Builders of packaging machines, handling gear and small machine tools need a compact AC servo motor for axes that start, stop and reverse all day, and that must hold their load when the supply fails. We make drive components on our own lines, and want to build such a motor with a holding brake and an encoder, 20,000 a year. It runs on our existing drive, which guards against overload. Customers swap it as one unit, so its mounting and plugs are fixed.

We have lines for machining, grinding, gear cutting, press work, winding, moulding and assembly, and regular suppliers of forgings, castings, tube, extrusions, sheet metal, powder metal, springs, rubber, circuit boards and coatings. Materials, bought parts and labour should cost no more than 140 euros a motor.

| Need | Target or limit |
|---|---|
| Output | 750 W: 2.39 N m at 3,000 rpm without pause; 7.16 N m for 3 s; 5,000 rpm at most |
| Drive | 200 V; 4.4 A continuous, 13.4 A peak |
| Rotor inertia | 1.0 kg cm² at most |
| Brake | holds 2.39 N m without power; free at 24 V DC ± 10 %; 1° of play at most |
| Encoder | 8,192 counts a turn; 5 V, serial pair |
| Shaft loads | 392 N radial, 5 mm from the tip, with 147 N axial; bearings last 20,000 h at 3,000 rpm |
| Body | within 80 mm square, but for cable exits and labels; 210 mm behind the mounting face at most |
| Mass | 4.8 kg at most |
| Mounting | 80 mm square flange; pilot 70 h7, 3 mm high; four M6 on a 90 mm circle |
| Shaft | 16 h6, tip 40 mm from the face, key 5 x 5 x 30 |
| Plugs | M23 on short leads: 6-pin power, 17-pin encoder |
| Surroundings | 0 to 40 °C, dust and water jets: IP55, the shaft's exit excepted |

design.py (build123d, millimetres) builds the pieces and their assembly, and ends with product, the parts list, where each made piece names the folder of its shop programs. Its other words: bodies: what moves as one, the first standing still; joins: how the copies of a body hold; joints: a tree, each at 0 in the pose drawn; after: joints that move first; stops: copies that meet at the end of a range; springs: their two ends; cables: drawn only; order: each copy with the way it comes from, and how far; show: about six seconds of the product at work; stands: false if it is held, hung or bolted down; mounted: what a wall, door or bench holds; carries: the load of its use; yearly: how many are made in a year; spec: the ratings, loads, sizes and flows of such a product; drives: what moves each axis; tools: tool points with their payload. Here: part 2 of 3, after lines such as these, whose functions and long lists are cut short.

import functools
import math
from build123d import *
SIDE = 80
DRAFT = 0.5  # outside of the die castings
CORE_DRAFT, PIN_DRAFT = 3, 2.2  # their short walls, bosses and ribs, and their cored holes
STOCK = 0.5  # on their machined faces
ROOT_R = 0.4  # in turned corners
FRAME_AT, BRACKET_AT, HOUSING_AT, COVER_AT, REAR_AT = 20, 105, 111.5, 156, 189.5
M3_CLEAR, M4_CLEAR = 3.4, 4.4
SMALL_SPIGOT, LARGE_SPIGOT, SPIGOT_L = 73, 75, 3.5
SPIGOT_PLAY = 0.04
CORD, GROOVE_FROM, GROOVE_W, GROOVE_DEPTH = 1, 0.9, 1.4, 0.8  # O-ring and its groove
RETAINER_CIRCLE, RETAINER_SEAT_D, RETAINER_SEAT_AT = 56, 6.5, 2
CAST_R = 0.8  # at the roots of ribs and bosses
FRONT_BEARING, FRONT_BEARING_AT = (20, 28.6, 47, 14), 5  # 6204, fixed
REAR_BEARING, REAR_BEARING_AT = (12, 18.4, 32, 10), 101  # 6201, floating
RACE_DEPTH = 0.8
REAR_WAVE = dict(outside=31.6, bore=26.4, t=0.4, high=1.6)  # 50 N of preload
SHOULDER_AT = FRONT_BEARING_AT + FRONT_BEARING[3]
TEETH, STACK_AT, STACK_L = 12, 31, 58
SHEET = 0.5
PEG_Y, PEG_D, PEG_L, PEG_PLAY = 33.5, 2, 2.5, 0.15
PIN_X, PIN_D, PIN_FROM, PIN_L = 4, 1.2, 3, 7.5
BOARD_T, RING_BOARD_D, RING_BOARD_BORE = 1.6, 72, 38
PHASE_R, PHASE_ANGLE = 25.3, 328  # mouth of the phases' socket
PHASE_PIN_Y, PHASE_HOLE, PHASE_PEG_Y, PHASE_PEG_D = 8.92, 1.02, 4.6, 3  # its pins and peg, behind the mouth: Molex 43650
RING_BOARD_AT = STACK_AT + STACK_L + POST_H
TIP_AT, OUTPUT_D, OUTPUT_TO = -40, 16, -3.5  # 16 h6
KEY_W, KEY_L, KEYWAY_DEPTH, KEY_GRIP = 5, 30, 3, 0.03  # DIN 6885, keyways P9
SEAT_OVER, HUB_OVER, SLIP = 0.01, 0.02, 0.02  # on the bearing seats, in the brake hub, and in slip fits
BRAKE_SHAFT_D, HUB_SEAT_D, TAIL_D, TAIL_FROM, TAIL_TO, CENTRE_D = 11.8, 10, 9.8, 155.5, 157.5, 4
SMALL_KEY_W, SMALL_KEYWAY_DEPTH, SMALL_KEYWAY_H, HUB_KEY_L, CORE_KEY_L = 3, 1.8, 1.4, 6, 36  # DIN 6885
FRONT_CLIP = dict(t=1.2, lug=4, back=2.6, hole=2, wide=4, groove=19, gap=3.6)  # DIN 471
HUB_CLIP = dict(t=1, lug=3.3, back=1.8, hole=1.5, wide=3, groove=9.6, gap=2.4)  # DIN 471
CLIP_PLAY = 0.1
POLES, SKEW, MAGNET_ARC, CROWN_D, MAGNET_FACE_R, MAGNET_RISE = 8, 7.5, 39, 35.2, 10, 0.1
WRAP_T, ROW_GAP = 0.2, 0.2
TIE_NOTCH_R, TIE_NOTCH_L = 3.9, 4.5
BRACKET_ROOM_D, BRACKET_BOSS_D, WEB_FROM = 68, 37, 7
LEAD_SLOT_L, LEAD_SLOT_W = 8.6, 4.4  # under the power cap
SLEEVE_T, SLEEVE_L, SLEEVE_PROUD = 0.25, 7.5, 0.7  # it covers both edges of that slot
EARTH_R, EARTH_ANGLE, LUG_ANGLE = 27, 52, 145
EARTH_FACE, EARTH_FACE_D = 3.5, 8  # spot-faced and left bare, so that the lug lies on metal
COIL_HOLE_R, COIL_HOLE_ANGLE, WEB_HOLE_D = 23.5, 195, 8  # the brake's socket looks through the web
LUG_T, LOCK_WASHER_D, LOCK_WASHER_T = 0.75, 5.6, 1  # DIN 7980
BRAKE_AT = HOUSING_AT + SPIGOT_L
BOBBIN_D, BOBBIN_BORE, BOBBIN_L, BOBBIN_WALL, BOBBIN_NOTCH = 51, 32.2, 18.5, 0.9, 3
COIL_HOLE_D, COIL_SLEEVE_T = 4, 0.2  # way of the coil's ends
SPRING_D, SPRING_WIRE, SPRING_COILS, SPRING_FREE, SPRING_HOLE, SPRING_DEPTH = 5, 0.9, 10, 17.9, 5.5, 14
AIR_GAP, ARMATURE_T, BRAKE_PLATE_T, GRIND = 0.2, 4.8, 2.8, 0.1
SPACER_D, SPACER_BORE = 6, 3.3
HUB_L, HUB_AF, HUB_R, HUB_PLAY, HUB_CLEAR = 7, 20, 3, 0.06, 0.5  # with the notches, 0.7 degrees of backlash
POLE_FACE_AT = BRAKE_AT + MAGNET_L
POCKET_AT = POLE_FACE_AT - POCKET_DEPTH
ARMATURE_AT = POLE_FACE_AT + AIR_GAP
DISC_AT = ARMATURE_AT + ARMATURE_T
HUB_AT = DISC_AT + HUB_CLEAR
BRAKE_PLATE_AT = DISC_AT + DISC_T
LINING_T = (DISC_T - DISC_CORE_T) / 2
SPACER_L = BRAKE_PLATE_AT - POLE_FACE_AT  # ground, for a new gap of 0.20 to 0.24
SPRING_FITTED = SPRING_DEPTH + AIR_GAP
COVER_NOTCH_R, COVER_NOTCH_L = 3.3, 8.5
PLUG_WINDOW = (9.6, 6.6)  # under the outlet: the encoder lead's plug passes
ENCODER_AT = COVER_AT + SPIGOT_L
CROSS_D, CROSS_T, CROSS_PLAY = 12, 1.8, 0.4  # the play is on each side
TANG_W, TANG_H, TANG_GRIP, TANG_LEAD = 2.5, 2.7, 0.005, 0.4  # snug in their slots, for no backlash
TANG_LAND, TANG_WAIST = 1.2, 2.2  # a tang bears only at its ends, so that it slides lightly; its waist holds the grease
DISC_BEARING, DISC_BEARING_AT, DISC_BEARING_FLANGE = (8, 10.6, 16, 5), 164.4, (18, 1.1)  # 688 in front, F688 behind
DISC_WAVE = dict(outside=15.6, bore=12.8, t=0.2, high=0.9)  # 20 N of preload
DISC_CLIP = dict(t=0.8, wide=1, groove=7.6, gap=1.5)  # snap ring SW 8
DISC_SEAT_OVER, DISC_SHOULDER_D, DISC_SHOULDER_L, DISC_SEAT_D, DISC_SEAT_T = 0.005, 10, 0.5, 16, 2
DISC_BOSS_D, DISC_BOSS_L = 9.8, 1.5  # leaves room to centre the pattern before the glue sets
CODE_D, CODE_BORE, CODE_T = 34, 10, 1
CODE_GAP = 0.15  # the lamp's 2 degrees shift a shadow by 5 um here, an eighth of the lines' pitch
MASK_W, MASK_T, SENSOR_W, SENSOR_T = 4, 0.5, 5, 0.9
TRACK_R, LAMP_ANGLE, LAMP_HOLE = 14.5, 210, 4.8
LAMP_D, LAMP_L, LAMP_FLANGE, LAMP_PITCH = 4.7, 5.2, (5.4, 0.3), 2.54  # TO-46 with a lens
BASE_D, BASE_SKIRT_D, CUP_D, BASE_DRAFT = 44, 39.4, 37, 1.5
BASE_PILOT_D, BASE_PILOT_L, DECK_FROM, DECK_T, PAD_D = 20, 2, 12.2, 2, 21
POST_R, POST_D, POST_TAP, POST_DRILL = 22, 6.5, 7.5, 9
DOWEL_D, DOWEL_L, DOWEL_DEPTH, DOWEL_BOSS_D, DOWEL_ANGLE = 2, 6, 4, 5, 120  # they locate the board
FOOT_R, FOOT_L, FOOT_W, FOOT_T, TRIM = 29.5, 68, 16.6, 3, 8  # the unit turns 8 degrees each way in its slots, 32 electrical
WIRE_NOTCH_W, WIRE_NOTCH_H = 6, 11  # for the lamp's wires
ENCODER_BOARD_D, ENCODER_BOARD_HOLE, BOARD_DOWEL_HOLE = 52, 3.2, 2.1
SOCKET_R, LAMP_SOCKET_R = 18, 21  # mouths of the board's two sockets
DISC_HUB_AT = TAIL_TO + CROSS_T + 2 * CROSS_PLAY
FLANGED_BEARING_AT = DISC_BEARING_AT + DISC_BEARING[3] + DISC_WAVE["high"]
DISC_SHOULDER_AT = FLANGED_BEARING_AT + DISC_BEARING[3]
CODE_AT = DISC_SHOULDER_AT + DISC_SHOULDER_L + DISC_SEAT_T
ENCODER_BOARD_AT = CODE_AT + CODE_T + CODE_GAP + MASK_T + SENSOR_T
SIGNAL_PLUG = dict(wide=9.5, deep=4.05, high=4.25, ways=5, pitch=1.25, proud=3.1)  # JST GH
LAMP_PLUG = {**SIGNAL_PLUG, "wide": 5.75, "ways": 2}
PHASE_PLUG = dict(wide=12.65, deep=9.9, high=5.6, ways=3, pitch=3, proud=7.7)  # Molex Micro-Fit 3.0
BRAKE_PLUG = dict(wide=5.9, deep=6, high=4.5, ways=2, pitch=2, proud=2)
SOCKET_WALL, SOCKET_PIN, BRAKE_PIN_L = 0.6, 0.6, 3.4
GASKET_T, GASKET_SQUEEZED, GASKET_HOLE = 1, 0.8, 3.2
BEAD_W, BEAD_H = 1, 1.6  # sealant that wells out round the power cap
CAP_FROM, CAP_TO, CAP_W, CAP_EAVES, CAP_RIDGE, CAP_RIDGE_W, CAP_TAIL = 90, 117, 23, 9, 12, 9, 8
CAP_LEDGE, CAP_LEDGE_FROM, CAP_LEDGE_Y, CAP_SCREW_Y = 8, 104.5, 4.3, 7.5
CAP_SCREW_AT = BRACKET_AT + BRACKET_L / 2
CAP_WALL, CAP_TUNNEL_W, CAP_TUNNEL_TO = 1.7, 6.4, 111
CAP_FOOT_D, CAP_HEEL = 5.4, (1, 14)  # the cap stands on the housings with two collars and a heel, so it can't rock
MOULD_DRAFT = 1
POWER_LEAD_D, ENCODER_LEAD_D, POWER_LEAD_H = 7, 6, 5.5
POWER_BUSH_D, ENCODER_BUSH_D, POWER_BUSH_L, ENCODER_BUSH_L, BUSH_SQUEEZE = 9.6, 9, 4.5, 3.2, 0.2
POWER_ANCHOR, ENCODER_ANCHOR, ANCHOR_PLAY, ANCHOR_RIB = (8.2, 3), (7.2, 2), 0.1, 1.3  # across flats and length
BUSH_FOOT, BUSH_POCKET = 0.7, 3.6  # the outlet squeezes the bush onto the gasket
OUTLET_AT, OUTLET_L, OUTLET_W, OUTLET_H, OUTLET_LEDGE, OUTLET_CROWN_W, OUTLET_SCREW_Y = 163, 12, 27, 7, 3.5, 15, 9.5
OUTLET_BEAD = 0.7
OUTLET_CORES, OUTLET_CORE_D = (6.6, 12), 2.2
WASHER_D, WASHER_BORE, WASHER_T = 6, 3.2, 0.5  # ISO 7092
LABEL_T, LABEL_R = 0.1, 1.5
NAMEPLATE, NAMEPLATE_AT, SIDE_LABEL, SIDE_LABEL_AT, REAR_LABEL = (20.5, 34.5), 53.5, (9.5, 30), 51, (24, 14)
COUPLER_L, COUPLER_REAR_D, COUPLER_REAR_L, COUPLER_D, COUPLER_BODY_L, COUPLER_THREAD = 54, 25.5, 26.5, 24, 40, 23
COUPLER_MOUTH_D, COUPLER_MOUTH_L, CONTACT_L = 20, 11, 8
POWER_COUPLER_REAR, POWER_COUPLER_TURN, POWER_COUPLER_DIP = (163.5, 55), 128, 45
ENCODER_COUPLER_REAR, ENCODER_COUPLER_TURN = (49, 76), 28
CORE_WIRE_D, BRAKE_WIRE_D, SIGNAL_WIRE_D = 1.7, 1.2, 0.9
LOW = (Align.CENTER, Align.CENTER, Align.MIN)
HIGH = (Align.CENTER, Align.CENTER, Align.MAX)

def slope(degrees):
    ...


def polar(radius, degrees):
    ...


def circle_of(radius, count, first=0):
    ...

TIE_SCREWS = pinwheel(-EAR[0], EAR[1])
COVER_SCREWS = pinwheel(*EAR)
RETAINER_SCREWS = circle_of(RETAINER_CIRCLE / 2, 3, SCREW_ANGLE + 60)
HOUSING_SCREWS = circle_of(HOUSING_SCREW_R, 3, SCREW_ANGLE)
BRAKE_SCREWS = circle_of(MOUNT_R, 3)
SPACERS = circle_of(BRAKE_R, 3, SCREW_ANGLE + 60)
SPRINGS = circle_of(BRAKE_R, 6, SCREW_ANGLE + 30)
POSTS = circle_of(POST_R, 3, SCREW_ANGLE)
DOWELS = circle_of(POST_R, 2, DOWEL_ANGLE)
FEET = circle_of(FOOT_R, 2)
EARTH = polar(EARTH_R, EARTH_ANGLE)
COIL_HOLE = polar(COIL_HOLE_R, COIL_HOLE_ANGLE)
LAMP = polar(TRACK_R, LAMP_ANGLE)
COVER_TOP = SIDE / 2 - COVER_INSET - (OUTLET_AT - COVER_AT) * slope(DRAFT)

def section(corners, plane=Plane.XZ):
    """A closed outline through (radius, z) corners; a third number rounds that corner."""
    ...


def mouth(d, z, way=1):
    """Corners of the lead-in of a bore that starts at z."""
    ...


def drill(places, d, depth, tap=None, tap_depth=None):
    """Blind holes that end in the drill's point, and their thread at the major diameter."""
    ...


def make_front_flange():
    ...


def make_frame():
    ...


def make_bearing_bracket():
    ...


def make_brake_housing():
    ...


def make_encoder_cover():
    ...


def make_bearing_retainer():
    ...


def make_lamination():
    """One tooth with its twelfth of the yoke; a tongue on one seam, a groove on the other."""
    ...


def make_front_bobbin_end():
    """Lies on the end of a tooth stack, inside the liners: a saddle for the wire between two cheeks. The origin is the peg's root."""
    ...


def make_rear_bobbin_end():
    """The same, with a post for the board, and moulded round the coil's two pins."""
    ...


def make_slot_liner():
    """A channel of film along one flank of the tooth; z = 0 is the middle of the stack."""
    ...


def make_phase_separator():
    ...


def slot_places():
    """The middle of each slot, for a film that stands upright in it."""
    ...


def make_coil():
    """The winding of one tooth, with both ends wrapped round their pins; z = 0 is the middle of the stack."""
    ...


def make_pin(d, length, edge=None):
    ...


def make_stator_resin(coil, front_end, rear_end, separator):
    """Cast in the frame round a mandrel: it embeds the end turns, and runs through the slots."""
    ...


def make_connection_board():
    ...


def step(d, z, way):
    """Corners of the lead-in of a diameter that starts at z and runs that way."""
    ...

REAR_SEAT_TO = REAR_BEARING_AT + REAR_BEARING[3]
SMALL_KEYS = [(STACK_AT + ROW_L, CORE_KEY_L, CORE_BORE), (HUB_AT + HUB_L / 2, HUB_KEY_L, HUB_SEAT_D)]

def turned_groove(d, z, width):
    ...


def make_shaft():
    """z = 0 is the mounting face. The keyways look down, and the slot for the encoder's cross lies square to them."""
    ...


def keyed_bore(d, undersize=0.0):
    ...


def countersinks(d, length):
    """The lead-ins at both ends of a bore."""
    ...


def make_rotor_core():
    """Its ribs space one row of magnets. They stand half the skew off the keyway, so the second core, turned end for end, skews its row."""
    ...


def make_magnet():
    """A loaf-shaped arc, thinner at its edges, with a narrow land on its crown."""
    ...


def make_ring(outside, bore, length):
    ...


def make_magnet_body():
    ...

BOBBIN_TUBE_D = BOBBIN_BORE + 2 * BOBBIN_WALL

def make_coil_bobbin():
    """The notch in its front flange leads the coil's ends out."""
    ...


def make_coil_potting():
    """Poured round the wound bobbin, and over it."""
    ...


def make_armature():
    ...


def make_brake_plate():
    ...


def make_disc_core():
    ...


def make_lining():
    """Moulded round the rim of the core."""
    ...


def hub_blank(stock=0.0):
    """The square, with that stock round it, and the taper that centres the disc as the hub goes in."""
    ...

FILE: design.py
def make_brake_hub():
    with BuildPart() as hub:
        add(hub_blank())
        extrude(keyed_bore(HUB_SEAT_D), amount=HUB_L, mode=Mode.SUBTRACT)
        for lead_in in countersinks(HUB_SEAT_D, HUB_L):
            revolve(lead_in, Axis.Z, mode=Mode.SUBTRACT)
    return hub.part


def make_spacer():
    with BuildPart() as spacer:
        Cylinder(SPACER_D / 2, SPACER_L, align=LOW)
        chamfer(spacer.edges().filter_by(GeomType.CIRCLE).sort_by(Axis.Z)[-1], 0.3)
        Hole(SPACER_BORE / 2, SPACER_L)
    return spacer.part


def make_brake_spring():
    return make_ring(SPRING_D, SPRING_D - 2 * SPRING_WIRE, SPRING_FITTED)


# ---------------------------------------------------------------- encoder

TANG_LENGTHS = (TAIL_D, DISC_BEARING[0])


def cross_body(stock=0.0):
    """The disc and its two tangs, with that stock on their lands."""
    with BuildPart() as cross:
        Cylinder(CROSS_D / 2, CROSS_T, align=LOW)
        for plane, root, way, length in zip((Plane.YZ, Plane.XZ), (0, CROSS_T), (-1, 1), TANG_LENGTHS):
            tip, nose = root + way * TANG_H, TANG_W / 2 - TANG_LEAD
            for half, start, run in ((TANG_WAIST / 2, -length / 2, length), *[((TANG_W + TANG_GRIP) / 2 + stock, end * length / 2, -end * TANG_LAND) for end in (-1, 1)]):
                shoulder = tip - way * (half - nose)
                extrude(section([(-half, root), (half, root), (half, shoulder), (nose, tip), (-nose, tip), (-half, shoulder)], plane.offset(start)), amount=run, dir=plane.z_dir)
    return cross.part


def make_coupling_cross():
    """Oldham coupling: one tang slides in the shaft's slot, the other, square to it, in the disc hub's."""
    return cross_body()


BASE_L, BASE_BORE = ENCODER_BOARD_AT - ENCODER_AT, DISC_BEARING[2] + SLIP
PAD = DISC_SHOULDER_AT - DISC_BEARING_FLANGE[1] - ENCODER_AT  # the rear bearing's flange lies here
BASE_FRONT = [(FOOT_L / 2 + 1, 0), ((BASE_PILOT_D - SPIGOT_PLAY) / 2, 0, ROOT_R), *step(BASE_PILOT_D - SPIGOT_PLAY, -BASE_PILOT_L, 1)[::-1]]
BASE_SEAT = [(PAD_D / 2 + 1, PAD), *mouth(BASE_BORE, PAD, -1), (BASE_BORE / 2, -BASE_PILOT_L)]


def wire_notch():
    with BuildPart() as notch:
        with BuildSketch(Plane.XY.offset(-1)):
            with PolarLocations(BASE_D / 2, 1, LAMP_ANGLE):
                Rectangle(WIRE_NOTCH_W + 2, WIRE_NOTCH_W)
        extrude(amount=WIRE_NOTCH_H + 1, taper=CORE_DRAFT)
    return notch.part


@functools.cache
def base_casting():
    """A cup for the disc on a skirt with two slotted feet, and a boss for the bearings."""
    lean, steep, front, top = slope(BASE_DRAFT), slope(CORE_DRAFT), -BASE_PILOT_L - STOCK, BASE_L + STOCK
    high, deck, pad = top + STOCK, DECK_FROM + DECK_T, PAD + STOCK
    pilot, core, skirt, cup = BASE_PILOT_D / 2 + 0.4, BASE_BORE / 2 - 0.3, BASE_SKIRT_D / 2, CUP_D / 2
    boss = pilot + BASE_PILOT_L * steep
    with BuildPart() as casting:
        with Locations((0, 0, -STOCK)):
            Cone(BASE_D / 2, BASE_D / 2 - high * lean, high, align=LOW)
        for places, d in ((POSTS, POST_D), (DOWELS, DOWEL_BOSS_D)):
            with Locations(*[(x, y, -STOCK) for x, y in places]):
                Cone(d / 2 + high * lean, d / 2, high, align=LOW)
        with BuildSketch(Plane.XY.offset(-STOCK)):
            RectangleRounded(FOOT_L, FOOT_W, 4)
        extrude(amount=FOOT_T + STOCK, taper=CORE_DRAFT)
        with BuildSketch(Plane.XY.offset(-STOCK)):
            for middle in (0, 180):
                SlotArc(Edge.make_circle(FOOT_R, start_angle=middle - TRIM, end_angle=middle + TRIM), M3_CLEAR)
        extrude(amount=FOOT_T + STOCK, taper=-PIN_DRAFT, mode=Mode.SUBTRACT)
        revolve(section([(0, front), (pilot, front), (boss, -STOCK), (0, -STOCK)]), Axis.Z)
        revolve(section([(boss, -STOCK), (skirt, -STOCK), (skirt - DECK_FROM * slope(PIN_DRAFT), DECK_FROM, CAST_R), (boss + DECK_FROM * steep, DECK_FROM, 0.5)]), Axis.Z, mode=Mode.SUBTRACT)
        revolve(section([(0, top), (cup + (top - deck) * steep, top), (cup, deck, CAST_R), (PAD_D / 2 + 0.1, deck, 0.5), (PAD_D / 2, pad), (0, pad)]), Axis.Z, mode=Mode.SUBTRACT)
        revolve(section([(0, front), (core, front), (core - (pad - front) * lean, pad), (0, pad)]), Axis.Z, mode=Mode.SUBTRACT)
        add(wire_notch(), mode=Mode.SUBTRACT)
    return casting.part


def make_encoder_base():
    with BuildPart() as base:
        add(base_casting())
        revolve(section([*BASE_FRONT, *BASE_SEAT[::-1], (BASE_SEAT[0][0], BASE_L), (BASE_FRONT[0][0], BASE_L)]), Axis.Z, mode=Mode.INTERSECT)
        add(drill([(x, y, BASE_L) for x, y in POSTS], 2.5, POST_DRILL, 3, POST_TAP), mode=Mode.SUBTRACT)
        add(drill([(x, y, BASE_L) for x, y in DOWELS], DOWEL_D - 0.1, DOWEL_DEPTH + 1, DOWEL_D, DOWEL_DEPTH), mode=Mode.SUBTRACT)
        with Locations((*LAMP, DECK_FROM)):
            Hole(LAMP_HOLE / 2, DECK_T)
    return base.part


DISC_JOURNAL_D, DISC_SHOULDER, DISC_SEAT = DISC_BEARING[0] + DISC_SEAT_OVER, DISC_SHOULDER_AT - DISC_HUB_AT, CODE_AT - DISC_HUB_AT
DISC_HUB_L, DISC_GROOVE_W = DISC_SEAT + DISC_BOSS_L, DISC_CLIP["t"] + CLIP_PLAY
DISC_HUB_FRONT = [*step(DISC_JOURNAL_D, 0, 1), (DISC_JOURNAL_D / 2, DISC_SHOULDER), (DISC_SHOULDER_D / 2, DISC_SHOULDER), (DISC_SHOULDER_D / 2, DISC_SEAT - DISC_SEAT_T, ROOT_R),
                  (DISC_SEAT_D / 2, DISC_SEAT - DISC_SEAT_T), (DISC_SEAT_D / 2, DISC_SEAT)]
DISC_HUB_REAR = [*step(DISC_BOSS_D, DISC_HUB_L, -1), (DISC_BOSS_D / 2, DISC_SEAT), (DISC_SEAT_D / 2, DISC_SEAT)]
# Floor diameter, start and width of the snap ring's groove and of the grinding relief
DISC_HUB_GROOVES = [(DISC_CLIP["groove"], z - DISC_GROOVE_W, DISC_GROOVE_W) for z in (DISC_BEARING_AT - DISC_HUB_AT, DISC_SHOULDER)]


def make_disc_hub():
    """The encoder's own shaft. The disc is glued on with its index over the slot."""
    with BuildPart() as hub:
        revolve(section([(0, 0), *DISC_HUB_FRONT, *DISC_HUB_REAR[-2::-1], (0, DISC_HUB_L)]), Axis.Z)
        for sizes in DISC_HUB_GROOVES:
            revolve(turned_groove(*sizes), Axis.Z, mode=Mode.SUBTRACT)
        Box(TANG_W, CROSS_D, TANG_H, align=LOW, mode=Mode.SUBTRACT)
    return hub.part


def make_encoder_board():
    """It is the lid of the base's cup."""
    with BuildPart() as board:
        with BuildSketch():
            Circle(ENCODER_BOARD_D / 2)
            with Locations(*POSTS):
                Circle(ENCODER_BOARD_HOLE / 2, mode=Mode.SUBTRACT)
            with Locations(*DOWELS):
                Circle(BOARD_DOWEL_HOLE / 2, mode=Mode.SUBTRACT)
        extrude(amount=BOARD_T)
    return board.part


def make_chip(width, thickness):
    with BuildPart() as chip:
        Box(width, width, thickness, align=LOW)
    return chip.part


def make_lamp():
    """z = 0 is the top of its flange."""
    flange, t = LAMP_FLANGE
    with BuildPart() as lamp:
        revolve(section([(0, -t), (flange / 2, -t), (flange / 2, 0), (LAMP_D / 2, 0), (LAMP_D / 2, LAMP_L, 1.8), (0, LAMP_L)]), Axis.Z)
        with GridLocations(LAMP_PITCH, 0, 2, 1):
            Box(0.5, 0.5, 4, align=HIGH)
    return lamp.part


# ---------------------------------------------------------------- plugs; a socket lies on z = 0 with its mouth at y = 0, looking along y

def plug_body(wide, deep, high, ways, pitch, proud, grip=0.0):
    """A block with a key along its top."""
    width, behind = (ways + 0.1) * pitch + 0.6, (Align.CENTER, Align.MIN, Align.MIN)
    with BuildPart() as body:
        with Locations((0, 1.2 - deep, SOCKET_WALL)):
            Box(width + grip, deep - 1.2 + proud, high - 2 * SOCKET_WALL, align=behind)
            Box(width / 2, deep - 1.2 + proud, high - SOCKET_WALL, align=behind)
    return body.part


def make_socket(**sizes):
    with BuildPart() as socket:
        Box(sizes["wide"], sizes["deep"], sizes["high"], align=(Align.CENTER, Align.MAX, Align.MIN))
        add(plug_body(**sizes), mode=Mode.SUBTRACT)
    return socket.part


def make_plug(**sizes):
    with BuildPart() as plug:
        add(plug_body(**sizes, grip=0.06))
        with BuildSketch(Plane.XZ.offset(-sizes["proud"])):
            with Locations((0, sizes["high"] / 2)), GridLocations(sizes["pitch"], 0, sizes["ways"], 1):
                Rectangle(0.8 * sizes["pitch"], 2)
        extrude(amount=sizes["proud"], mode=Mode.SUBTRACT)
    return plug.part


def make_phase_socket():
    with BuildPart() as socket:
        add(make_socket(**PHASE_PLUG))
        with Locations((0, -PHASE_PIN_Y)), GridLocations(PHASE_PLUG["pitch"], 0, PHASE_PLUG["ways"], 1):
            Box(SOCKET_PIN, SOCKET_PIN, BOARD_T, align=HIGH)
        with Locations((0, -PHASE_PEG_Y)):
            Cylinder(PHASE_PEG_D / 2 - 0.05, BOARD_T, align=HIGH)
    return socket.part


def make_brake_socket():
    with BuildPart() as socket:
        add(make_socket(**BRAKE_PLUG))
        with Locations((0, -BRAKE_PLUG["deep"], BRAKE_PLUG["high"] / 2)), GridLocations(BRAKE_PLUG["pitch"], 0, BRAKE_PLUG["ways"], 1):
            Box(SOCKET_PIN, BRAKE_PIN_L, SOCKET_PIN, align=(Align.CENTER, Align.MAX, Align.CENTER))
    return socket.part


# ---------------------------------------------------------------- outlets and labels; x along the motor, z up

def arch(x, width, centre):
    """A round-topped way along x that is open below, with draft on its flanks."""
    flare = (centre + 1) * slope(MOULD_DRAFT)
    with BuildSketch(Plane.YZ.offset(x)) as outline:
        with BuildLine():
            Polyline((-width / 2, centre), (-width / 2 - flare, -1), (width / 2 + flare, -1), (width / 2, centre))
            ThreePointArc((width / 2, centre), (0, centre + width / 2), (-width / 2, centre))
        make_face()
    return outline.sketch


CAP_FRONT, CAP_REAR = CAP_FROM - CAP_SCREW_AT, CAP_TO - CAP_SCREW_AT
BUSH_FROM = CAP_FRONT + CAP_WALL
ANCHOR_FROM = BUSH_FROM + POWER_BUSH_L + ANCHOR_RIB


def anchor_pocket():
    """Takes the hexagon by two flats, and is open below."""
    half, flare = (POWER_ANCHOR[0] + ANCHOR_PLAY) / 2, POWER_LEAD_H * slope(MOULD_DRAFT)
    eaves = POWER_LEAD_H + half * slope(30)
    return section([(-half - flare, -1), (half + flare, -1), (half, eaves), (0, eaves + half * slope(30)), (-half, eaves)], Plane.YZ.offset(ANCHOR_FROM))


def cap_room():
    """All that is hollow in the power cap from below."""
    side = CAP_W / 2 - CAP_WALL
    with BuildPart() as room:
        extrude(arch(CAP_FRONT - 1, POWER_LEAD_D + 0.2, POWER_LEAD_H), amount=ANCHOR_FROM + 2 - CAP_FRONT)
        extrude(arch(BUSH_FROM, POWER_BUSH_D - 2 * BUSH_SQUEEZE, POWER_LEAD_H), amount=POWER_BUSH_L)
        extrude(anchor_pocket(), amount=POWER_ANCHOR[1] + ANCHOR_PLAY, dir=(1, 0, 0))
        extrude(arch(BUSH_FROM + 1, CAP_TUNNEL_W, POWER_LEAD_H), amount=CAP_TUNNEL_TO - CAP_SCREW_AT - BUSH_FROM - 1)
        inner, last = POWER_BUSH_D / 2 + 1.2, CAP_LEDGE_FROM - CAP_SCREW_AT - CAP_WALL
        with BuildSketch(Plane.XY.offset(-1)):
            with Locations(*[((BUSH_FROM + last) / 2, way * (inner + side) / 2) for way in (-1, 1)]):
                RectangleRounded(last - BUSH_FROM, side - inner, 1)
        extrude(amount=CAP_EAVES + 1.3 - CAP_WALL, taper=MOULD_DRAFT)
        first, flank, high = CAP_TUNNEL_TO - CAP_SCREW_AT + 1.3, CAP_TUNNEL_W / 2 + 1.4, CAP_LEDGE + 1 - CAP_WALL
        with BuildSketch(Plane.XY.offset(-1)):  # under the ledges: behind the screws, and before them
            with Locations(((first + CAP_REAR - CAP_WALL) / 2, 0)):
                RectangleRounded(CAP_REAR - CAP_WALL - first, 2 * side, 1)
        extrude(amount=high, taper=MOULD_DRAFT)
        with Locations((last, 0, -1)), GridLocations(0, flank + side - 0.2, 1, 2):
            Cone((side - flank) / 2 - 0.1, (side - flank) / 2 - 0.2, high, align=LOW)
    return room.part


def cap_feet():
    with BuildSketch() as feet:
        with GridLocations(0, 2 * CAP_SCREW_Y, 1, 2):
            Circle(CAP_FOOT_D / 2)
        with Locations((CAP_REAR - CAP_WALL / 2, 0)):
            RectangleRounded(*CAP_HEEL, 0.3)
    return feet.sketch


def make_power_cap():
    """The origin lies on the body's top, between the two screws."""
    half, ledge = CAP_W / 2, CAP_LEDGE_FROM - CAP_SCREW_AT
    with BuildPart() as cap:
        with BuildSketch(Plane.XY.offset(GASKET_SQUEEZED)):
            with Locations(((CAP_FRONT + CAP_REAR) / 2, 0)):
                RectangleRounded(CAP_TO - CAP_FROM, CAP_W, 0.8)
        extrude(amount=CAP_RIDGE, taper=MOULD_DRAFT)
        roof = [(-half, 0), (half, 0), (half, CAP_EAVES), (CAP_RIDGE_W / 2, CAP_RIDGE), (-CAP_RIDGE_W / 2, CAP_RIDGE), (-half, CAP_EAVES)]
        extrude(section(roof, Plane.YZ), amount=CAP_TO - CAP_FROM, both=True, mode=Mode.INTERSECT)
        extrude(section([(0, CAP_RIDGE), (CAP_REAR, CAP_TAIL), (CAP_REAR, CAP_RIDGE)]), amount=half, both=True, mode=Mode.SUBTRACT)
        with BuildSketch(Plane.XY.offset(CAP_LEDGE)):
            with Locations((ledge + half, CAP_LEDGE_Y + half), (ledge + half, -CAP_LEDGE_Y - half)):
                RectangleRounded(CAP_W, CAP_W, 3)
        extrude(amount=CAP_RIDGE, taper=-MOULD_DRAFT, mode=Mode.SUBTRACT)
        add(cap_room(), mode=Mode.SUBTRACT)
        extrude(cap_feet(), amount=GASKET_SQUEEZED)
        with GridLocations(0, 2 * CAP_SCREW_Y, 1, 2):
            Hole(M3_CLEAR / 2, CAP_RIDGE)
    return cap.part


def make_cap_sealant():
    """Laid wet: it fills the gap that the cap's feet leave, and the two seams under the cap, and wells out in a bead."""
    middle, end = (CAP_FRONT + CAP_REAR) / 2, ANCHOR_FROM + POWER_ANCHOR[1] + ANCHOR_PLAY
    with BuildPart() as sealant:
        with BuildSketch():
            with Locations((middle, 0)):
                RectangleRounded(CAP_TO - CAP_FROM + 2 * BEAD_W, CAP_W + 2 * BEAD_W, 0.8 + BEAD_W)
        extrude(amount=BEAD_H)
        fillet(sealant.faces().sort_by(Axis.Z)[-1].edges(), 0.9 * BEAD_W)
        with BuildSketch(Plane.XY.offset(GASKET_SQUEEZED)):
            with Locations((middle, 0)):
                RectangleRounded(CAP_TO - CAP_FROM, CAP_W, 0.8)
        with BuildSketch():
            add(cap_feet())
            SlotOverall(LEAD_SLOT_L, LEAD_SLOT_W, rotation=90)
            with Locations((BUSH_FROM, 0)):
                Rectangle(POWER_BUSH_L, POWER_BUSH_D, align=(Align.MIN, Align.CENTER))
                Rectangle(end - BUSH_FROM, CAP_TUNNEL_W, align=(Align.MIN, Align.CENTER))
        extrude(amount=BEAD_H, mode=Mode.SUBTRACT)
    return sealant.part


def make_anchor(across, length, lead_d):
    # the crimp bites 0.4 mm into the jacket; the bore has the lead's size
    with BuildPart() as ring:
        with BuildSketch():
            RegularPolygon(across / 2, 6, major_radius=False, rotation=90)
            Circle(lead_d / 2, mode=Mode.SUBTRACT)
        extrude(amount=length)
    return ring.part


def make_encoder_outlet():
    """The origin lies on the cover's top, in the lead's middle."""
    pocket, top = ENCODER_BUSH_D / 2 - BUSH_SQUEEZE, BUSH_POCKET
    with BuildPart() as outlet:
        with BuildSketch(Plane.XY.offset(GASKET_SQUEEZED)):
            RectangleRounded(OUTLET_L, OUTLET_W, 1.5)
        extrude(amount=OUTLET_H - GASKET_SQUEEZED, taper=2 * MOULD_DRAFT)
        crown = OUTLET_CROWN_W / 2
        shoulder = [(crown - 1.5, OUTLET_H), (crown + 1.5, OUTLET_LEDGE), (OUTLET_W, OUTLET_LEDGE), (OUTLET_W, OUTLET_H)]
        for way in (-1, 1):
            extrude(section([(way * y, z) for y, z in shoulder], Plane.YZ), amount=OUTLET_L, both=True, mode=Mode.SUBTRACT)
        with Locations((0, -OUTLET_SCREW_Y, OUTLET_LEDGE), (0, OUTLET_SCREW_Y, OUTLET_LEDGE)):
            Cone(3.1, 3.2, OUTLET_H - OUTLET_LEDGE, align=LOW, mode=Mode.SUBTRACT)
            Hole(M3_CLEAR / 2, OUTLET_H)
        with GridLocations(*OUTLET_CORES, 2, 2):
            Cone(OUTLET_CORE_D / 2 + OUTLET_LEDGE * slope(MOULD_DRAFT), OUTLET_CORE_D / 2, OUTLET_LEDGE, align=LOW, mode=Mode.SUBTRACT)
        revolve(section([(0, 0), (pocket + 0.1, 0), (pocket, top), (ENCODER_LEAD_D / 2 + 0.1, top), (ENCODER_LEAD_D / 2 + 0.1, OUTLET_H), (0, OUTLET_H)]), Axis.Z, mode=Mode.SUBTRACT)
        with BuildSketch(Plane.XY.offset(top)):
            RegularPolygon((ENCODER_ANCHOR[0] + ANCHOR_PLAY) / 2, 6, major_radius=False, rotation=90)
        extrude(amount=ENCODER_ANCHOR[1], mode=Mode.SUBTRACT)
    return outlet.part


def make_outlet_gasket():
    with BuildPart() as gasket:
        with BuildSketch():
            RectangleRounded(OUTLET_L + 2 * OUTLET_BEAD, OUTLET_W + 2 * OUTLET_BEAD, 2)
            SlotOverall(*PLUG_WINDOW, rotation=90, mode=Mode.SUBTRACT)
            with GridLocations(0, 2 * OUTLET_SCREW_Y, 1, 2):
                Circle(GASKET_HOLE / 2, mode=Mode.SUBTRACT)
        extrude(amount=GASKET_T)
    return gasket.part


def make_core_sleeve():
    """Sleeving round the cores where they pass the bracket; it hangs from z = 0."""
    with BuildPart() as sleeve:
        with BuildSketch():
            SlotOverall(LEAD_SLOT_L - 2 * SLIP, LEAD_SLOT_W - 2 * SLIP, rotation=90)
            offset(amount=-SLEEVE_T, mode=Mode.SUBTRACT)
        extrude(amount=-SLEEVE_L)
    return sleeve.part


def make_power_bush():
    """Fills the cap's arch round the lead, and stands on the frame with its flat foot at -y."""
    with BuildPart() as bush:
        with BuildSketch() as outline:
            Circle(POWER_BUSH_D / 2)
            Rectangle(POWER_BUSH_D, POWER_LEAD_H, align=(Align.CENTER, Align.MAX))
            fillet(outline.vertices().group_by(Axis.Y)[0], 0.3)
            Circle(POWER_LEAD_D / 2, mode=Mode.SUBTRACT)
        extrude(amount=POWER_BUSH_L)
    return bush.part


def make_encoder_bush():
    return make_ring(ENCODER_BUSH_D, ENCODER_LEAD_D, ENCODER_BUSH_L)


def label(size):
    with BuildPart() as film:
        with BuildSketch():
            RectangleRounded(*size, LABEL_R)
        extrude(amount=LABEL_T)
    return film.part


def make_nameplate():
    return label(NAMEPLATE)


def make_side_label():
    return label(SIDE_LABEL)


def make_rear_label():
    return label(REAR_LABEL)


# ---------------------------------------------------------------- standard parts

def make_cap_screw(d, length):
    """ISO 4762."""
    head, key = {3: (5.5, 2.5), 4: (7, 3)}[d]
    with BuildPart() as screw:
        revolve(section([(0, -length), (0.38 * d, -length), (d / 2, 0.12 * d - length), (d / 2, 0), (head / 2, 0), (head / 2, 0.9 * d), (head / 2 - 0.1 * d, d), (0, d)]), Axis.Z)
        with BuildSketch(Plane.XY.offset(d)):
            RegularPolygon(key / 2, 6, major_radius=False)
        extrude(amount=-0.55 * d, mode=Mode.SUBTRACT)
    return screw.part


def make_pan_screw(length):
    """ISO 7045, M3."""
    with BuildPart() as screw:
        revolve(section([(0, -length), (1.15, -length), (1.5, 0.36 - length), (1.5, 0), (2.8, 0), (2.8, 2.4, 1.35), (0, 2.4)]), Axis.Z)
        with BuildSketch(Plane.XY.offset(2.4)):
            Rectangle(3, 0.7)
            Rectangle(0.7, 3)
        extrude(amount=-1.4, mode=Mode.SUBTRACT)
    return screw.part


def make_button_screw(length):
    """ISO 7380, M3."""
    with BuildPart() as screw:
        with BuildSketch(Plane.XZ):
            with BuildLine():
                Polyline((1.15, 1.65), (0, 1.65), (0, -length), (1.15, -length), (1.5, 0.36 - length), (1.5, 0), (2.85, 0), (2.85, 0.25))
                RadiusArc((1.15, 1.65), (2.85, 0.25), 3.7)
            make_face()
        revolve(axis=Axis.Z)
        with BuildSketch(Plane.XY.offset(1.65)):
            RegularPolygon(1, 6, major_radius=False)
        extrude(amount=-1.1, mode=Mode.SUBTRACT)
    return screw.part


def make_inner_ring(bore, land, outside, width):
    with BuildPart() as ring:
        add(make_ring(land, bore, width))
        chamfer(ring.edges().filter_by(GeomType.CIRCLE).group_by(SortBy.RADIUS)[0], 0.3)
        with Locations((0, 0, width / 2)):
            Torus((bore + outside) / 4, (bore + outside) / 4 - land / 2 + RACE_DEPTH, mode=Mode.SUBTRACT)
    return ring.part


def make_outer_ring(bore, land, outside, width, flange=None):
    """The outer ring of a sealed ball bearing, with its row of balls and its seals."""
    with BuildPart() as ring:
        add(make_ring(outside, land + 0.2, width))
        chamfer(ring.edges().filter_by(GeomType.CIRCLE).group_by(SortBy.RADIUS)[-1], 0.3)
        with Locations((0, 0, width / 2)):
            Torus((bore + outside) / 4, (bore + outside) / 4 - land / 2 + RACE_DEPTH - SLIP)
        if flange:
            with Locations((0, 0, width - flange[1])):
                add(make_ring(flange[0], outside - 1, flange[1]))
    return ring.part


def make_o_ring(spigot_d):
    with BuildPart() as ring:
        Torus(spigot_d / 2 - CORD / 2, CORD / 2)
    return ring.part


def make_wave_washer(outside, bore, t, high):
    wave = (high - t) / 2
    rims = [Edge.make_spline([(*polar(d / 2, a), wave + wave * math.cos(math.radians(3 * a))) for a in range(0, 360, 10)], periodic=True) for d in (bore, outside)]
    with BuildPart() as washer:
        extrude(Face.make_surface_from_curves(*rims), amount=t, dir=(0, 0, 1))
    return washer.part


def make_snap_ring(t, wide, groove, gap):
    with BuildPart() as ring:
        add(make_ring(groove + 2 * wide, groove, t))
        Box(groove, gap, t, align=(Align.MIN, Align.CENTER, Align.MIN), mode=Mode.SUBTRACT)
    return ring.part


def make_circlip(t, lug, back, hole, wide, groove, gap):
    inner, across = groove / 2, (gap + wide) / 2
    with BuildPart() as ring:
        with BuildSketch() as flat:
            with Locations((0, 0.2 * back)):
                Circle(inner + 0.8 * back)
            with Locations((-across, -0.6 * inner), (across, -0.6 * inner)):
                Rectangle(wide, inner + lug, align=(Align.CENTER, Align.MAX))
            Circle(inner + lug, mode=Mode.INTERSECT)
            Circle(inner, mode=Mode.SUBTRACT)
            Rectangle(gap, inner + 2 * lug, align=(Align.CENTER, Align.MAX), mode=Mode.SUBTRACT)
            fillet(flat.vertices(), 0.15 * back)
            down = math.sqrt((inner + lug - hole) ** 2 - across**2)
            with Locations((-across, -down), (across, -down)):
                Circle(hole / 2, mode=Mode.SUBTRACT)
        extrude(amount=t)
    return ring.part


def make_key(width, length, round_ends):
    """DIN 6885 form A (two round ends) or C (one), along x."""
    with BuildPart() as key:
        with BuildSketch():
            SlotOverall(length, width)
            if round_ends == 1:
                Rectangle(length / 2, width, align=(Align.MAX, Align.CENTER))
        extrude(amount=width)
        chamfer(key.faces().sort_by(Axis.Z)[0].edges() + key.faces().sort_by(Axis.Z)[-1].edges(), 0.2)
    return key.part

def make_lock_washer():
    """Pressed flat, with its slanting split."""
    with BuildPart() as washer:
        add(make_ring(LOCK_WASHER_D, LOCK_WASHER_D - 2 * LOCK_WASHER_T, LOCK_WASHER_T))
        with Locations(Location((LOCK_WASHER_D / 2, 0, LOCK_WASHER_T / 2), (30, 0, 0))):
            Box(LOCK_WASHER_D / 2, 0.22, 4 * LOCK_WASHER_T, mode=Mode.SUBTRACT)
    return washer.part


def make_lug():
    with BuildPart() as lug:
        with BuildSketch():
            Circle(5.7 / 2)
            Rectangle(4.8, 2.8, align=(Align.MIN, Align.CENTER))
            Circle(3.2 / 2, mode=Mode.SUBTRACT)
        extrude(amount=LUG_T)
        with BuildSketch(Plane.YZ.offset(4.2)):
            with Locations((0, 1.65)):
                Circle(1.65)
                Circle(0.9, mode=Mode.SUBTRACT)
        extrude(amount=4.8)
    return lug.part


def make_lug_sleeve():
    with BuildPart() as sleeve:
        with BuildSketch(Plane.YZ.offset(5)):
            with Locations((0, 1.65)):
                Circle(2.15)
                Circle(1.68, mode=Mode.SUBTRACT)
        extrude(amount=10)
    return sleeve.part


def make_coupler_body(lead_d):
    """Gland nut, housing and insulator of an M23 coupler; the lead enters at z = 0."""
    nut, grip, floor = COUPLER_REAR_D / 2, COUPLER_D / 2, COUPLER_L - COUPLER_MOUTH_L
    with BuildPart() as body:
        revolve(section([(0, 12), (lead_d / 2, 12), (lead_d / 2, 2.5), (5.5, 2.5), (5.5, 0), (nut - 0.7, 0, 3.5), (nut, COUPLER_REAR_L - 1.5), (grip, COUPLER_REAR_L),
                         (grip - 0.4, COUPLER_REAR_L + 0.4), (grip, COUPLER_REAR_L + 0.8), (grip, COUPLER_REAR_L + 3), (grip - 0.3, COUPLER_REAR_L + 3.3), (grip, COUPLER_REAR_L + 3.6),
                         (grip, COUPLER_BODY_L, 0.8), (COUPLER_MOUTH_D / 2, COUPLER_BODY_L), (COUPLER_MOUTH_D / 2, floor), (0, floor)]), Axis.Z)
    return body.part


def make_coupler_shell():
    """The plated front with its M23 x 1 thread and the key that clocks the mating plug."""
    r, z = COUPLER_THREAD / 2, COUPLER_BODY_L
    turns = [corner for k in range(z + 3, COUPLER_L - 1) for corner in ((r - 0.6, k), (r, k + 0.4), (r, k + 0.6))]
    with BuildPart() as shell:
        revolve(section([(COUPLER_MOUTH_D / 2, z), (r + 0.3, z), (r + 0.3, z + 1.5), (r - 0.6, z + 2), *turns,
                         (r - 0.8, COUPLER_L), (COUPLER_MOUTH_D / 2, COUPLER_L)]), Axis.Z)
        with Locations((0, COUPLER_MOUTH_D / 2, COUPLER_L - COUPLER_MOUTH_L)):
            Box(2, 1.6, COUPLER_MOUTH_L - 2, align=LOW)
    return shell.part


# ---------------------------------------------------------------- places

CENTRE = Plane(origin=(0, 0, SIDE / 2), x_dir=(0, 1, 0), z_dir=(1, 0, 0)).location
FLIP = Rot(0, 180, 0)
LAYERS = round(STACK_L / SHEET)


def on(z, x=0.0, y=0.0, turn=0.0):
    """A place z behind the mounting face, at (x, y) from the centre line."""
    return CENTRE * Pos(x, y, z) * Rot(0, 0, turn)


def tooth(k, z):
    return on(z, turn=k * 360 / TEETH)


def keyway(z, floor):
    return on(z, 0, -floor) * Plane(origin=(0, 0, 0), x_dir=(0, 0, 1), z_dir=(0, -1, 0)).location


def coupler(rear, turn, dip):
    height = max(COUPLER_REAR_D / 2, (COUPLER_L - 0.8) * math.sin(math.radians(dip)) + COUPLER_THREAD / 2 * math.cos(math.radians(dip)))
    return Pos(*rear, height) * Rot(0, 0, turn) * Rot(0, 90 + dip, 0)


CAP_TOP = SIDE - (CAP_SCREW_AT - BRACKET_AT + STOCK) * slope(DRAFT)  # the bracket's drafted top
CAP_PLACE = Pos(CAP_SCREW_AT, 0, CAP_TOP)
OUTLET_PLACE = Pos(OUTLET_AT, 0, SIDE / 2 + COVER_TOP)
LUG_PLACE = on(BRACKET_AT + EARTH_FACE, *EARTH, LUG_ANGLE) * Rot(180, 0, 0)
LAMP_PLACE = on(ENCODER_AT + DECK_FROM, *LAMP, LAMP_ANGLE + 90)
SOCKET_PLACE = on(ENCODER_BOARD_AT + BOARD_T, 0, SOCKET_R)
LAMP_SOCKET_PLACE = on(ENCODER_BOARD_AT + BOARD_T, *polar(LAMP_SOCKET_R, LAMP_ANGLE), LAMP_ANGLE - 90)
PHASE_PLACE = on(RING_BOARD_AT + BOARD_T, *polar(PHASE_R, PHASE_ANGLE), PHASE_ANGLE + 180)
BRAKE_SOCKET_PLACE = on(BRAKE_AT - BRAKE_PLUG["deep"], *COIL_HOLE, COIL_HOLE_ANGLE) * Rot(-90, 0, 0) * Pos(0, 0, -BRAKE_PLUG["high"] / 2)
# The seats of the screws that have a washer
CAP_SEATS = [CAP_PLACE * Pos(0, y, CAP_LEDGE) for y in (-CAP_SCREW_Y, CAP_SCREW_Y)]
OUTLET_SEATS = [OUTLET_PLACE * Pos(0, y, OUTLET_LEDGE) for y in (-OUTLET_SCREW_Y, OUTLET_SCREW_Y)]
FOOT_SEATS = [on(ENCODER_AT + FOOT_T, *at) for at in FEET]
POWER_COUPLER = coupler(POWER_COUPLER_REAR, POWER_COUPLER_TURN, POWER_COUPLER_DIP)
ENCODER_COUPLER = coupler(ENCODER_COUPLER_REAR, ENCODER_COUPLER_TURN, 0)
POWER_CONTACTS = [(0, 0), *circle_of(5.5, 5, 270)]
ENCODER_CONTACTS = [(0, 0), *circle_of(3.4, 5, 90), *circle_of(6.8, 11, 270)]
RING_MIDDLE = GROOVE_FROM + GROOVE_W / 2

if __name__ == "__main__":
    lamination, front_end, rear_end, liner, coil = make_lamination(), make_front_bobbin_end(), make_rear_bobbin_end(), make_slot_liner(), make_coil()
    separator, rotor_core, magnet, spacer, spring = make_phase_separator(), make_rotor_core(), make_magnet(), make_spacer(), make_brake_spring()
    coil_pin, power_contact, signal_contact = make_pin(PIN_D, PIN_L), make_pin(2, CONTACT_L), make_pin(1, CONTACT_L)
    small_ring, large_ring = make_o_ring(SMALL_SPIGOT), make_o_ring(LARGE_SPIGOT)
    tie_screw, cap_10, cap_20, cap_50 = make_cap_screw(4, 100), make_cap_screw(3, 10), make_cap_screw(3, 20), make_cap_screw(3, 50)
    pan_8, pan_12, pan_30, button_20 = make_pan_screw(8), make_pan_screw(12), make_pan_screw(30), make_button_screw(20)
    washer, dowel = make_ring(WASHER_D, WASHER_BORE, WASHER_T), make_pin(DOWEL_D, DOWEL_L, 0.2)
    middle, stack_end, sleeve_d = STACK_AT + STACK_L / 2, STACK_AT + STACK_L, COIL_HOLE_D - 2 * SLIP
    core_key, hub_key = (keyway(z, seat / 2 - SMALL_KEYWAY_DEPTH) for z, _, seat in SMALL_KEYS)
    assembly = Compound(children=[
        on(FRAME_AT) * make_frame(),  # Frame-1
        on(0) * make_front_flange(),  # Front flange-1
        on(BRACKET_AT) * make_bearing_bracket(),  # Bearing bracket-1
        on(HOUSING_AT) * make_brake_housing(),  # Brake housing-1
        on(COVER_AT) * make_encoder_cover(),  # Encoder cover-1
        *[on(z + RING_MIDDLE) * small_ring for z in (FRAME_AT, HOUSING_AT)],  # Small O-ring
        *[on(z) * large_ring for z in (BRACKET_AT - RING_MIDDLE, COVER_AT + RING_MIDDLE)],  # Large O-ring
        *[on(HOUSING_AT - TIE_NOTCH_L, *at) * tie_screw for at in TIE_SCREWS],  # Tie screw
        *[on(ENCODER_AT, *at) * cap_50 for at in HOUSING_SCREWS],  # Housing screw
        *[on(REAR_AT - COVER_NOTCH_L, *at) * pan_30 for at in COVER_SCREWS],  # Cover screw
        *[tooth(k, STACK_AT + i * SHEET) * lamination for k in range(TEETH) for i in range(LAYERS)],  # Lamination
        *[tooth(k, STACK_AT) * Pos(0, PEG_Y) * FLIP * front_end for k in range(TEETH)],  # Front bobbin end
        *[tooth(k, stack_end) * Pos(0, PEG_Y) * rear_end for k in range(TEETH)],  # Rear bobbin end
        *[place * liner for k in range(TEETH) for place in (tooth(k, middle), tooth(k, middle) * FLIP)],  # Slot liner
        *[tooth(k, middle) * coil for k in range(TEETH)],  # Stator coil
        *[tooth(k, stack_end + PIN_FROM) * Pos(x, PEG_Y) * coil_pin for k in range(TEETH) for x in (-PIN_X, PIN_X)],  # Coil pin
        *[on(middle) * place * separator for place in slot_places()],  # Phase separator
        on(RING_BOARD_AT) * make_connection_board(),  # Connection board-1
        PHASE_PLACE * make_phase_socket(),  # Phase socket-1
        PHASE_PLACE * make_plug(**PHASE_PLUG),  # Phase plug-1
        on(0) * make_stator_resin(coil, front_end, rear_end, separator),  # Stator resin-1
        on(0) * make_shaft(),  # Shaft-1
        keyway(TIP_AT + KEY_L / 2, OUTPUT_D / 2 - KEYWAY_DEPTH) * make_key(KEY_W, KEY_L, 1),  # Output key-1
        core_key * make_key(SMALL_KEY_W, CORE_KEY_L, 2),  # Core key-1
        *[place * rotor_core for place in (on(STACK_AT), on(stack_end) * FLIP)],  # Rotor core
        *[on(z, turn=turn + k * 360 / POLES) * magnet for z, turn in ((STACK_AT, -SKEW / 2), (middle, SKEW / 2)) for k in range(POLES)],  # Rotor magnet
        on(STACK_AT) * make_ring(CROWN_D + 2 * WRAP_T, CROWN_D, STACK_L - ROW_GAP),  # Magnet wrap-1
        on(FRONT_BEARING_AT) * make_inner_ring(*FRONT_BEARING),  # Front bearing inner ring-1
        on(FRONT_BEARING_AT) * make_outer_ring(*FRONT_BEARING),  # Front bearing outer ring-1
        on(FRONT_BEARING_AT - FRONT_CLIP["t"]) * make_circlip(**FRONT_CLIP),  # Bearing circlip-1
        on(SHOULDER_AT) * make_bearing_retainer(),  # Bearing retainer-1
        *[on(RETAINER_SEAT_AT, *at) * FLIP * cap_20 for at in RETAINER_SCREWS],  # Retainer screw
        on(REAR_BEARING_AT) * make_inner_ring(*REAR_BEARING),  # Rear bearing inner ring-1
        on(REAR_BEARING_AT) * make_outer_ring(*REAR_BEARING),  # Rear bearing outer ring-1
        on(REAR_SEAT_TO) * make_wave_washer(**REAR_WAVE),  # Wave washer-1
        LUG_PLACE * make_lug(),  # Earth lug-1
        LUG_PLACE * make_lug_sleeve(),  # Earth lug sleeve-1
        LUG_PLACE * Pos(0, 0, LUG_T) * make_lock_washer(),  # Earth washer-1
        LUG_PLACE * Pos(0, 0, LUG_T + LOCK_WASHER_T) * make_pan_screw(6),  # Earth screw-1
        on(BRAKE_AT) * make_magnet_body(),  # Magnet body-1
        on(POCKET_AT, turn=COIL_HOLE_ANGLE) * make_coil_bobbin(),  # Coil bobbin-1
        on(POCKET_AT + BOBBIN_WALL) * make_ring(BOBBIN_D, BOBBIN_TUBE_D, BOBBIN_L - 2 * BOBBIN_WALL),  # Brake coil-1
        on(POCKET_AT) * make_coil_potting(),  # Coil potting-1
        on(BRAKE_AT, *COIL_HOLE) * make_ring(sleeve_d, sleeve_d - 2 * COIL_SLEEVE_T, POCKET_AT - BRAKE_AT),  # Coil sleeve-1
        BRAKE_SOCKET_PLACE * make_brake_socket(),  # Brake socket-1
        BRAKE_SOCKET_PLACE * make_plug(**BRAKE_PLUG),  # Brake plug-1
        *[on(POLE_FACE_AT - SPRING_DEPTH, *at) * spring for at in SPRINGS],  # Brake spring
        *[on(POLE_FACE_AT, *at) * spacer for at in SPACERS],  # Spacer
        on(ARMATURE_AT) * make_armature(),  # Armature-1
        on(DISC_AT + LINING_T) * make_disc_core(),  # Disc core-1
        on(DISC_AT) * make_lining(),  # Lining-1
        on(BRAKE_PLATE_AT) * make_brake_plate(),  # Brake plate-1
        *[on(BRAKE_PLATE_AT + BRAKE_PLATE_T, *at) * button_20 for at in SPACERS],  # Plate screw
        *[on(BRACKET_AT + WEB_FROM, *at) * FLIP * cap_10 for at in BRAKE_SCREWS],  # Brake screw
        hub_key * make_key(SMALL_KEY_W, HUB_KEY_L, 2),  # Hub key-1
        on(HUB_AT) * make_brake_hub(),  # Brake hub-1
        on(HUB_AT + HUB_L, turn=180) * make_circlip(**HUB_CLIP),  # Hub circlip-1
        on(TAIL_TO + CROSS_PLAY) * make_coupling_cross(),  # Coupling cross-1
        on(ENCODER_AT) * make_encoder_base(),  # Encoder base-1
        *[place * Pos(0, 0, WASHER_T) * pan_8 for place in FOOT_SEATS],  # Base screw
        *[on(ENCODER_BOARD_AT - DOWEL_DEPTH, *at) * dowel for at in DOWELS],  # Board dowel
        LAMP_PLACE * make_lamp(),  # Encoder lamp-1
        on(DISC_HUB_AT) * make_disc_hub(),  # Disc hub-1
        on(DISC_BEARING_AT - DISC_CLIP["t"]) * make_snap_ring(**DISC_CLIP),  # Disc snap ring-1
        on(DISC_BEARING_AT) * make_inner_ring(*DISC_BEARING),  # Disc bearing inner ring-1
        on(DISC_BEARING_AT) * make_outer_ring(*DISC_BEARING),  # Disc bearing outer ring-1
        on(DISC_BEARING_AT + DISC_BEARING[3]) * make_wave_washer(**DISC_WAVE),  # Disc wave washer-1
        on(FLANGED_BEARING_AT) * make_inner_ring(*DISC_BEARING),  # Flanged bearing inner ring-1
        on(FLANGED_BEARING_AT) * make_outer_ring(*DISC_BEARING, DISC_BEARING_FLANGE),  # Flanged bearing outer ring-1
        on(CODE_AT) * make_ring(CODE_D, CODE_BORE, CODE_T),  # Code disc-1
        on(CODE_AT + CODE_T + CODE_GAP, *LAMP, LAMP_ANGLE) * make_chip(MASK_W, MASK_T),  # Slit mask-1
        on(ENCODER_BOARD_AT - SENSOR_T, *LAMP, LAMP_ANGLE) * make_chip(SENSOR_W, SENSOR_T),  # Sensor array-1
        on(ENCODER_BOARD_AT) * make_encoder_board(),  # Encoder board-1
        SOCKET_PLACE * make_socket(**SIGNAL_PLUG),  # Board socket-1
        SOCKET_PLACE * make_plug(**SIGNAL_PLUG),  # Board plug-1
        LAMP_SOCKET_PLACE * make_socket(**LAMP_PLUG),  # Lamp socket-1
        LAMP_SOCKET_PLACE * make_plug(**LAMP_PLUG),  # Lamp plug-1
        *[on(ENCODER_BOARD_AT + BOARD_T, *at) * pan_8 for at in POSTS],  # Board screw
        CAP_PLACE * Pos(0, 0, SLEEVE_PROUD) * make_core_sleeve(),  # Core sleeve-1
        CAP_PLACE * make_cap_sealant(),  # Cap sealant-1
        CAP_PLACE * Pos(BUSH_FROM, 0, POWER_LEAD_H) * Rot(90, 90, 0) * make_power_bush(),  # Power bush-1
        CAP_PLACE * Pos(ANCHOR_FROM, 0, POWER_LEAD_H) * Rot(90, 90, 0) * make_anchor(*POWER_ANCHOR, POWER_LEAD_D),  # Power anchor-1
        CAP_PLACE * make_power_cap(),  # Power cap-1
        *[place * Pos(0, 0, WASHER_T) * pan_12 for place in CAP_SEATS],  # Cap screw
        OUTLET_PLACE * make_outlet_gasket(),  # Outlet gasket-1
        OUTLET_PLACE * Pos(0, 0, BUSH_FOOT) * make_encoder_bush(),  # Encoder bush-1
        OUTLET_PLACE * Pos(0, 0, BUSH_POCKET) * make_anchor(*ENCODER_ANCHOR, ENCODER_LEAD_D),  # Encoder anchor-1
        OUTLET_PLACE * make_encoder_outlet(),  # Encoder outlet-1
        *[place * Pos(0, 0, WASHER_T) * pan_8 for place in OUTLET_SEATS],  # Outlet screw
        *[place * washer for place in (*FOOT_SEATS, *OUTLET_SEATS, *CAP_SEATS)],  # Washer
        Pos(NAMEPLATE_AT, 0, SIDE) * make_nameplate(),  # Nameplate-1
        Pos(SIDE_LABEL_AT, -SIDE / 2, SIDE / 2) * Rot(90, 0, 0) * make_side_label(),  # Side label-1
        on(REAR_AT) * make_rear_label(),  # Rear label-1
        POWER_COUPLER * make_coupler_body(POWER_LEAD_D),  # Power coupler body-1
        POWER_COUPLER * make_coupler_shell(),  # Power coupler shell-1
        *[POWER_COUPLER * Pos(*at, COUPLER_L - COUPLER_MOUTH_L) * power_contact for at in POWER_CONTACTS],  # Power contact
        ENCODER_COUPLER * make_coupler_body(ENCODER_LEAD_D),  # Encoder coupler body-1
        ENCODER_COUPLER * make_coupler_shell(),  # Encoder coupler shell-1
        *[ENCODER_COUPLER * Pos(*at, COUPLER_L - COUPLER_MOUTH_L) * signal_contact for at in ENCODER_CONTACTS],  # Signal contact
    ])


# ---------------------------------------------------------------- product

def copies(name, count, first=1):
    return [f"{name}-{k}" for k in range(first, first + count)]


def stack(k):
    return copies("Lamination", LAYERS, k * LAYERS + 1)


def made(name, material, finish, **more):
    return {name: {"folder": name.lower().replace(" ", "_"), "material": material, "finish": finish, **more}}


def bought(name, what, finish=None, material=None, grams=None, **more):
    given = {"finish": finish, "material": material, "grams": grams, **more}
    return {name: {"bought": what, **{key: value for key, value in given.items() if value is not None}}}


def point(place, x=0.0, y=0.0, z=0.0):
    return [round(v, 3) for v in (place * Pos(x, y, z)).position]


def way(place, x, y, z):
    return [round(v, 4) for v in (place * Pos(x, y, z)).position - place.position]


def wire(d, finish, *points):
    return {"d": d, "finish": finish, "through": [["stator", list(at), list(heading)] for at, heading in points]}


def lead(d, start, between, end):
    """A lead through free points, each heading from the one before to the one after."""
    line = [start[0], *between, end[0]]
    free = [(b, tuple((Vector(c) - Vector(b)).normalized() + (Vector(b) - Vector(a)).normalized())) for a, b, c in zip(line, line[1:], line[2:])]
    return wire(d, "black rubber", start, *free, end)


def put(names, heading=None, travel=None, **more):
    names = [names] if isinstance(names, str) else names
    return {"put": names, **({"from": list(heading), "travel": travel} if heading else {}), **more}


BACK, FRONT, UP, DOWN = (1, 0, 0), (-1, 0, 0), (0, 0, 1), (0, 0, -1)
BLACK = "#101110 paint"
JACKET_END = CAP_SCREW_AT + ANCHOR_FROM + POWER_ANCHOR[1]


def core(y, lift, x):
    """A core of the power lead, from the jacket's end over the cap's bend and down through the bracket's slot."""
    top, bend = CAP_TOP + POWER_LEAD_H + lift, 5.4
    return [((JACKET_END - 0.5, y, top), BACK), ((x - bend, y, top), BACK), ((x, y, top - bend), DOWN), ((x, y, SIDE - 6), DOWN)]


def around(radius, angle, z, sense=1, rise=0.0):
    """A wire's point and heading as it runs round the centre line."""
    place = on(z, *polar(radius, angle), angle)
    return point(place), way(place, 0, sense, rise)


def into(place, sizes, k):
    """The last two points of the wire in a plug's way k, counted from the middle."""
    return [(point(place, k * sizes["pitch"], y, sizes["high"] / 2), way(place, 0, -1, 0)) for y in (sizes["proud"] + 0.5, 0)]


def phase_core(k, colour):
    """The three are laced together and lie 220 degrees round the bearing's boss: enough to plug them in with the bracket 75 mm back."""
    radius, z = PHASE_R - 1.8 * k, RING_BOARD_AT + BOARD_T + PHASE_PLUG["high"] / 2
    return wire(CORE_WIRE_D, colour, *core(1.8 * k, -0.9, CAP_SCREW_AT - 0.95), around(radius, 120, z + 1, rise=-0.2),
                *[around(radius, angle, z - 0.5) for angle in (160, 200, 240, 280)], *into(PHASE_PLACE, PHASE_PLUG, k))


def brake_core(k, y):
    radius, z = COIL_HOLE_R + k * BRAKE_PLUG["pitch"], BRACKET_AT - 2.2
    return wire(BRAKE_WIRE_D, "black plastic", *core(y, 0.9, CAP_SCREW_AT + 0.9), around(radius + 3, 112, z + 3.5, rise=-0.4),
                *[around(radius, angle, z) for angle in (145, COIL_HOLE_ANGLE - 10)], *into(BRAKE_SOCKET_PLACE, BRAKE_PLUG, k))


def coil_end(k):
    x, z = k * BRAKE_PLUG["pitch"], BRAKE_PLUG["high"] / 2
    depths = (BRAKE_PLUG["deep"] + BRAKE_PIN_L, BRAKE_PLUG["deep"] + POCKET_AT + BOBBIN_WALL - BRAKE_AT)
    return wire(0.5, "copper", *[(point(BRAKE_SOCKET_PLACE, x, -depth, z), BACK) for depth in depths])


def signal_wire(k, colour):
    """A loop beside the encoder lets the cover stand off while the plug goes in."""
    radius, z = 28.4 + 0.95 * k, ENCODER_BOARD_AT + BOARD_T + SIGNAL_PLUG["high"] / 2
    return wire(SIGNAL_WIRE_D, colour, ((OUTLET_AT, k * 1.0, SIDE - 4), DOWN), around(radius, 72, OUTLET_AT + 1, -1, 0.1), around(radius, 40, OUTLET_AT + 4, -1, 0.3),
                around(radius, 22, (OUTLET_AT + 4 + z) / 2, 0, 1), around(radius, 40, z - 1, 1, 0.2), around(radius, 72 + 2 * k, z), *into(SOCKET_PLACE, SIGNAL_PLUG, -k))


def lamp_wire(k, colour):
    out, outside = way(LAMP_PLACE, 0, -1, 0), TRACK_R - ENCODER_BOARD_D / 2 - 3
    return wire(SIGNAL_WIRE_D, colour, *[(point(LAMP_PLACE, k * LAMP_PITCH, y, -3), out) for y in (-0.25, outside + 4)],
                *[(point(LAMP_PLACE, k * LAMP_PITCH, outside, z), BACK) for z in (1, 8)], *into(LAMP_SOCKET_PLACE, LAMP_PLUG, -k))
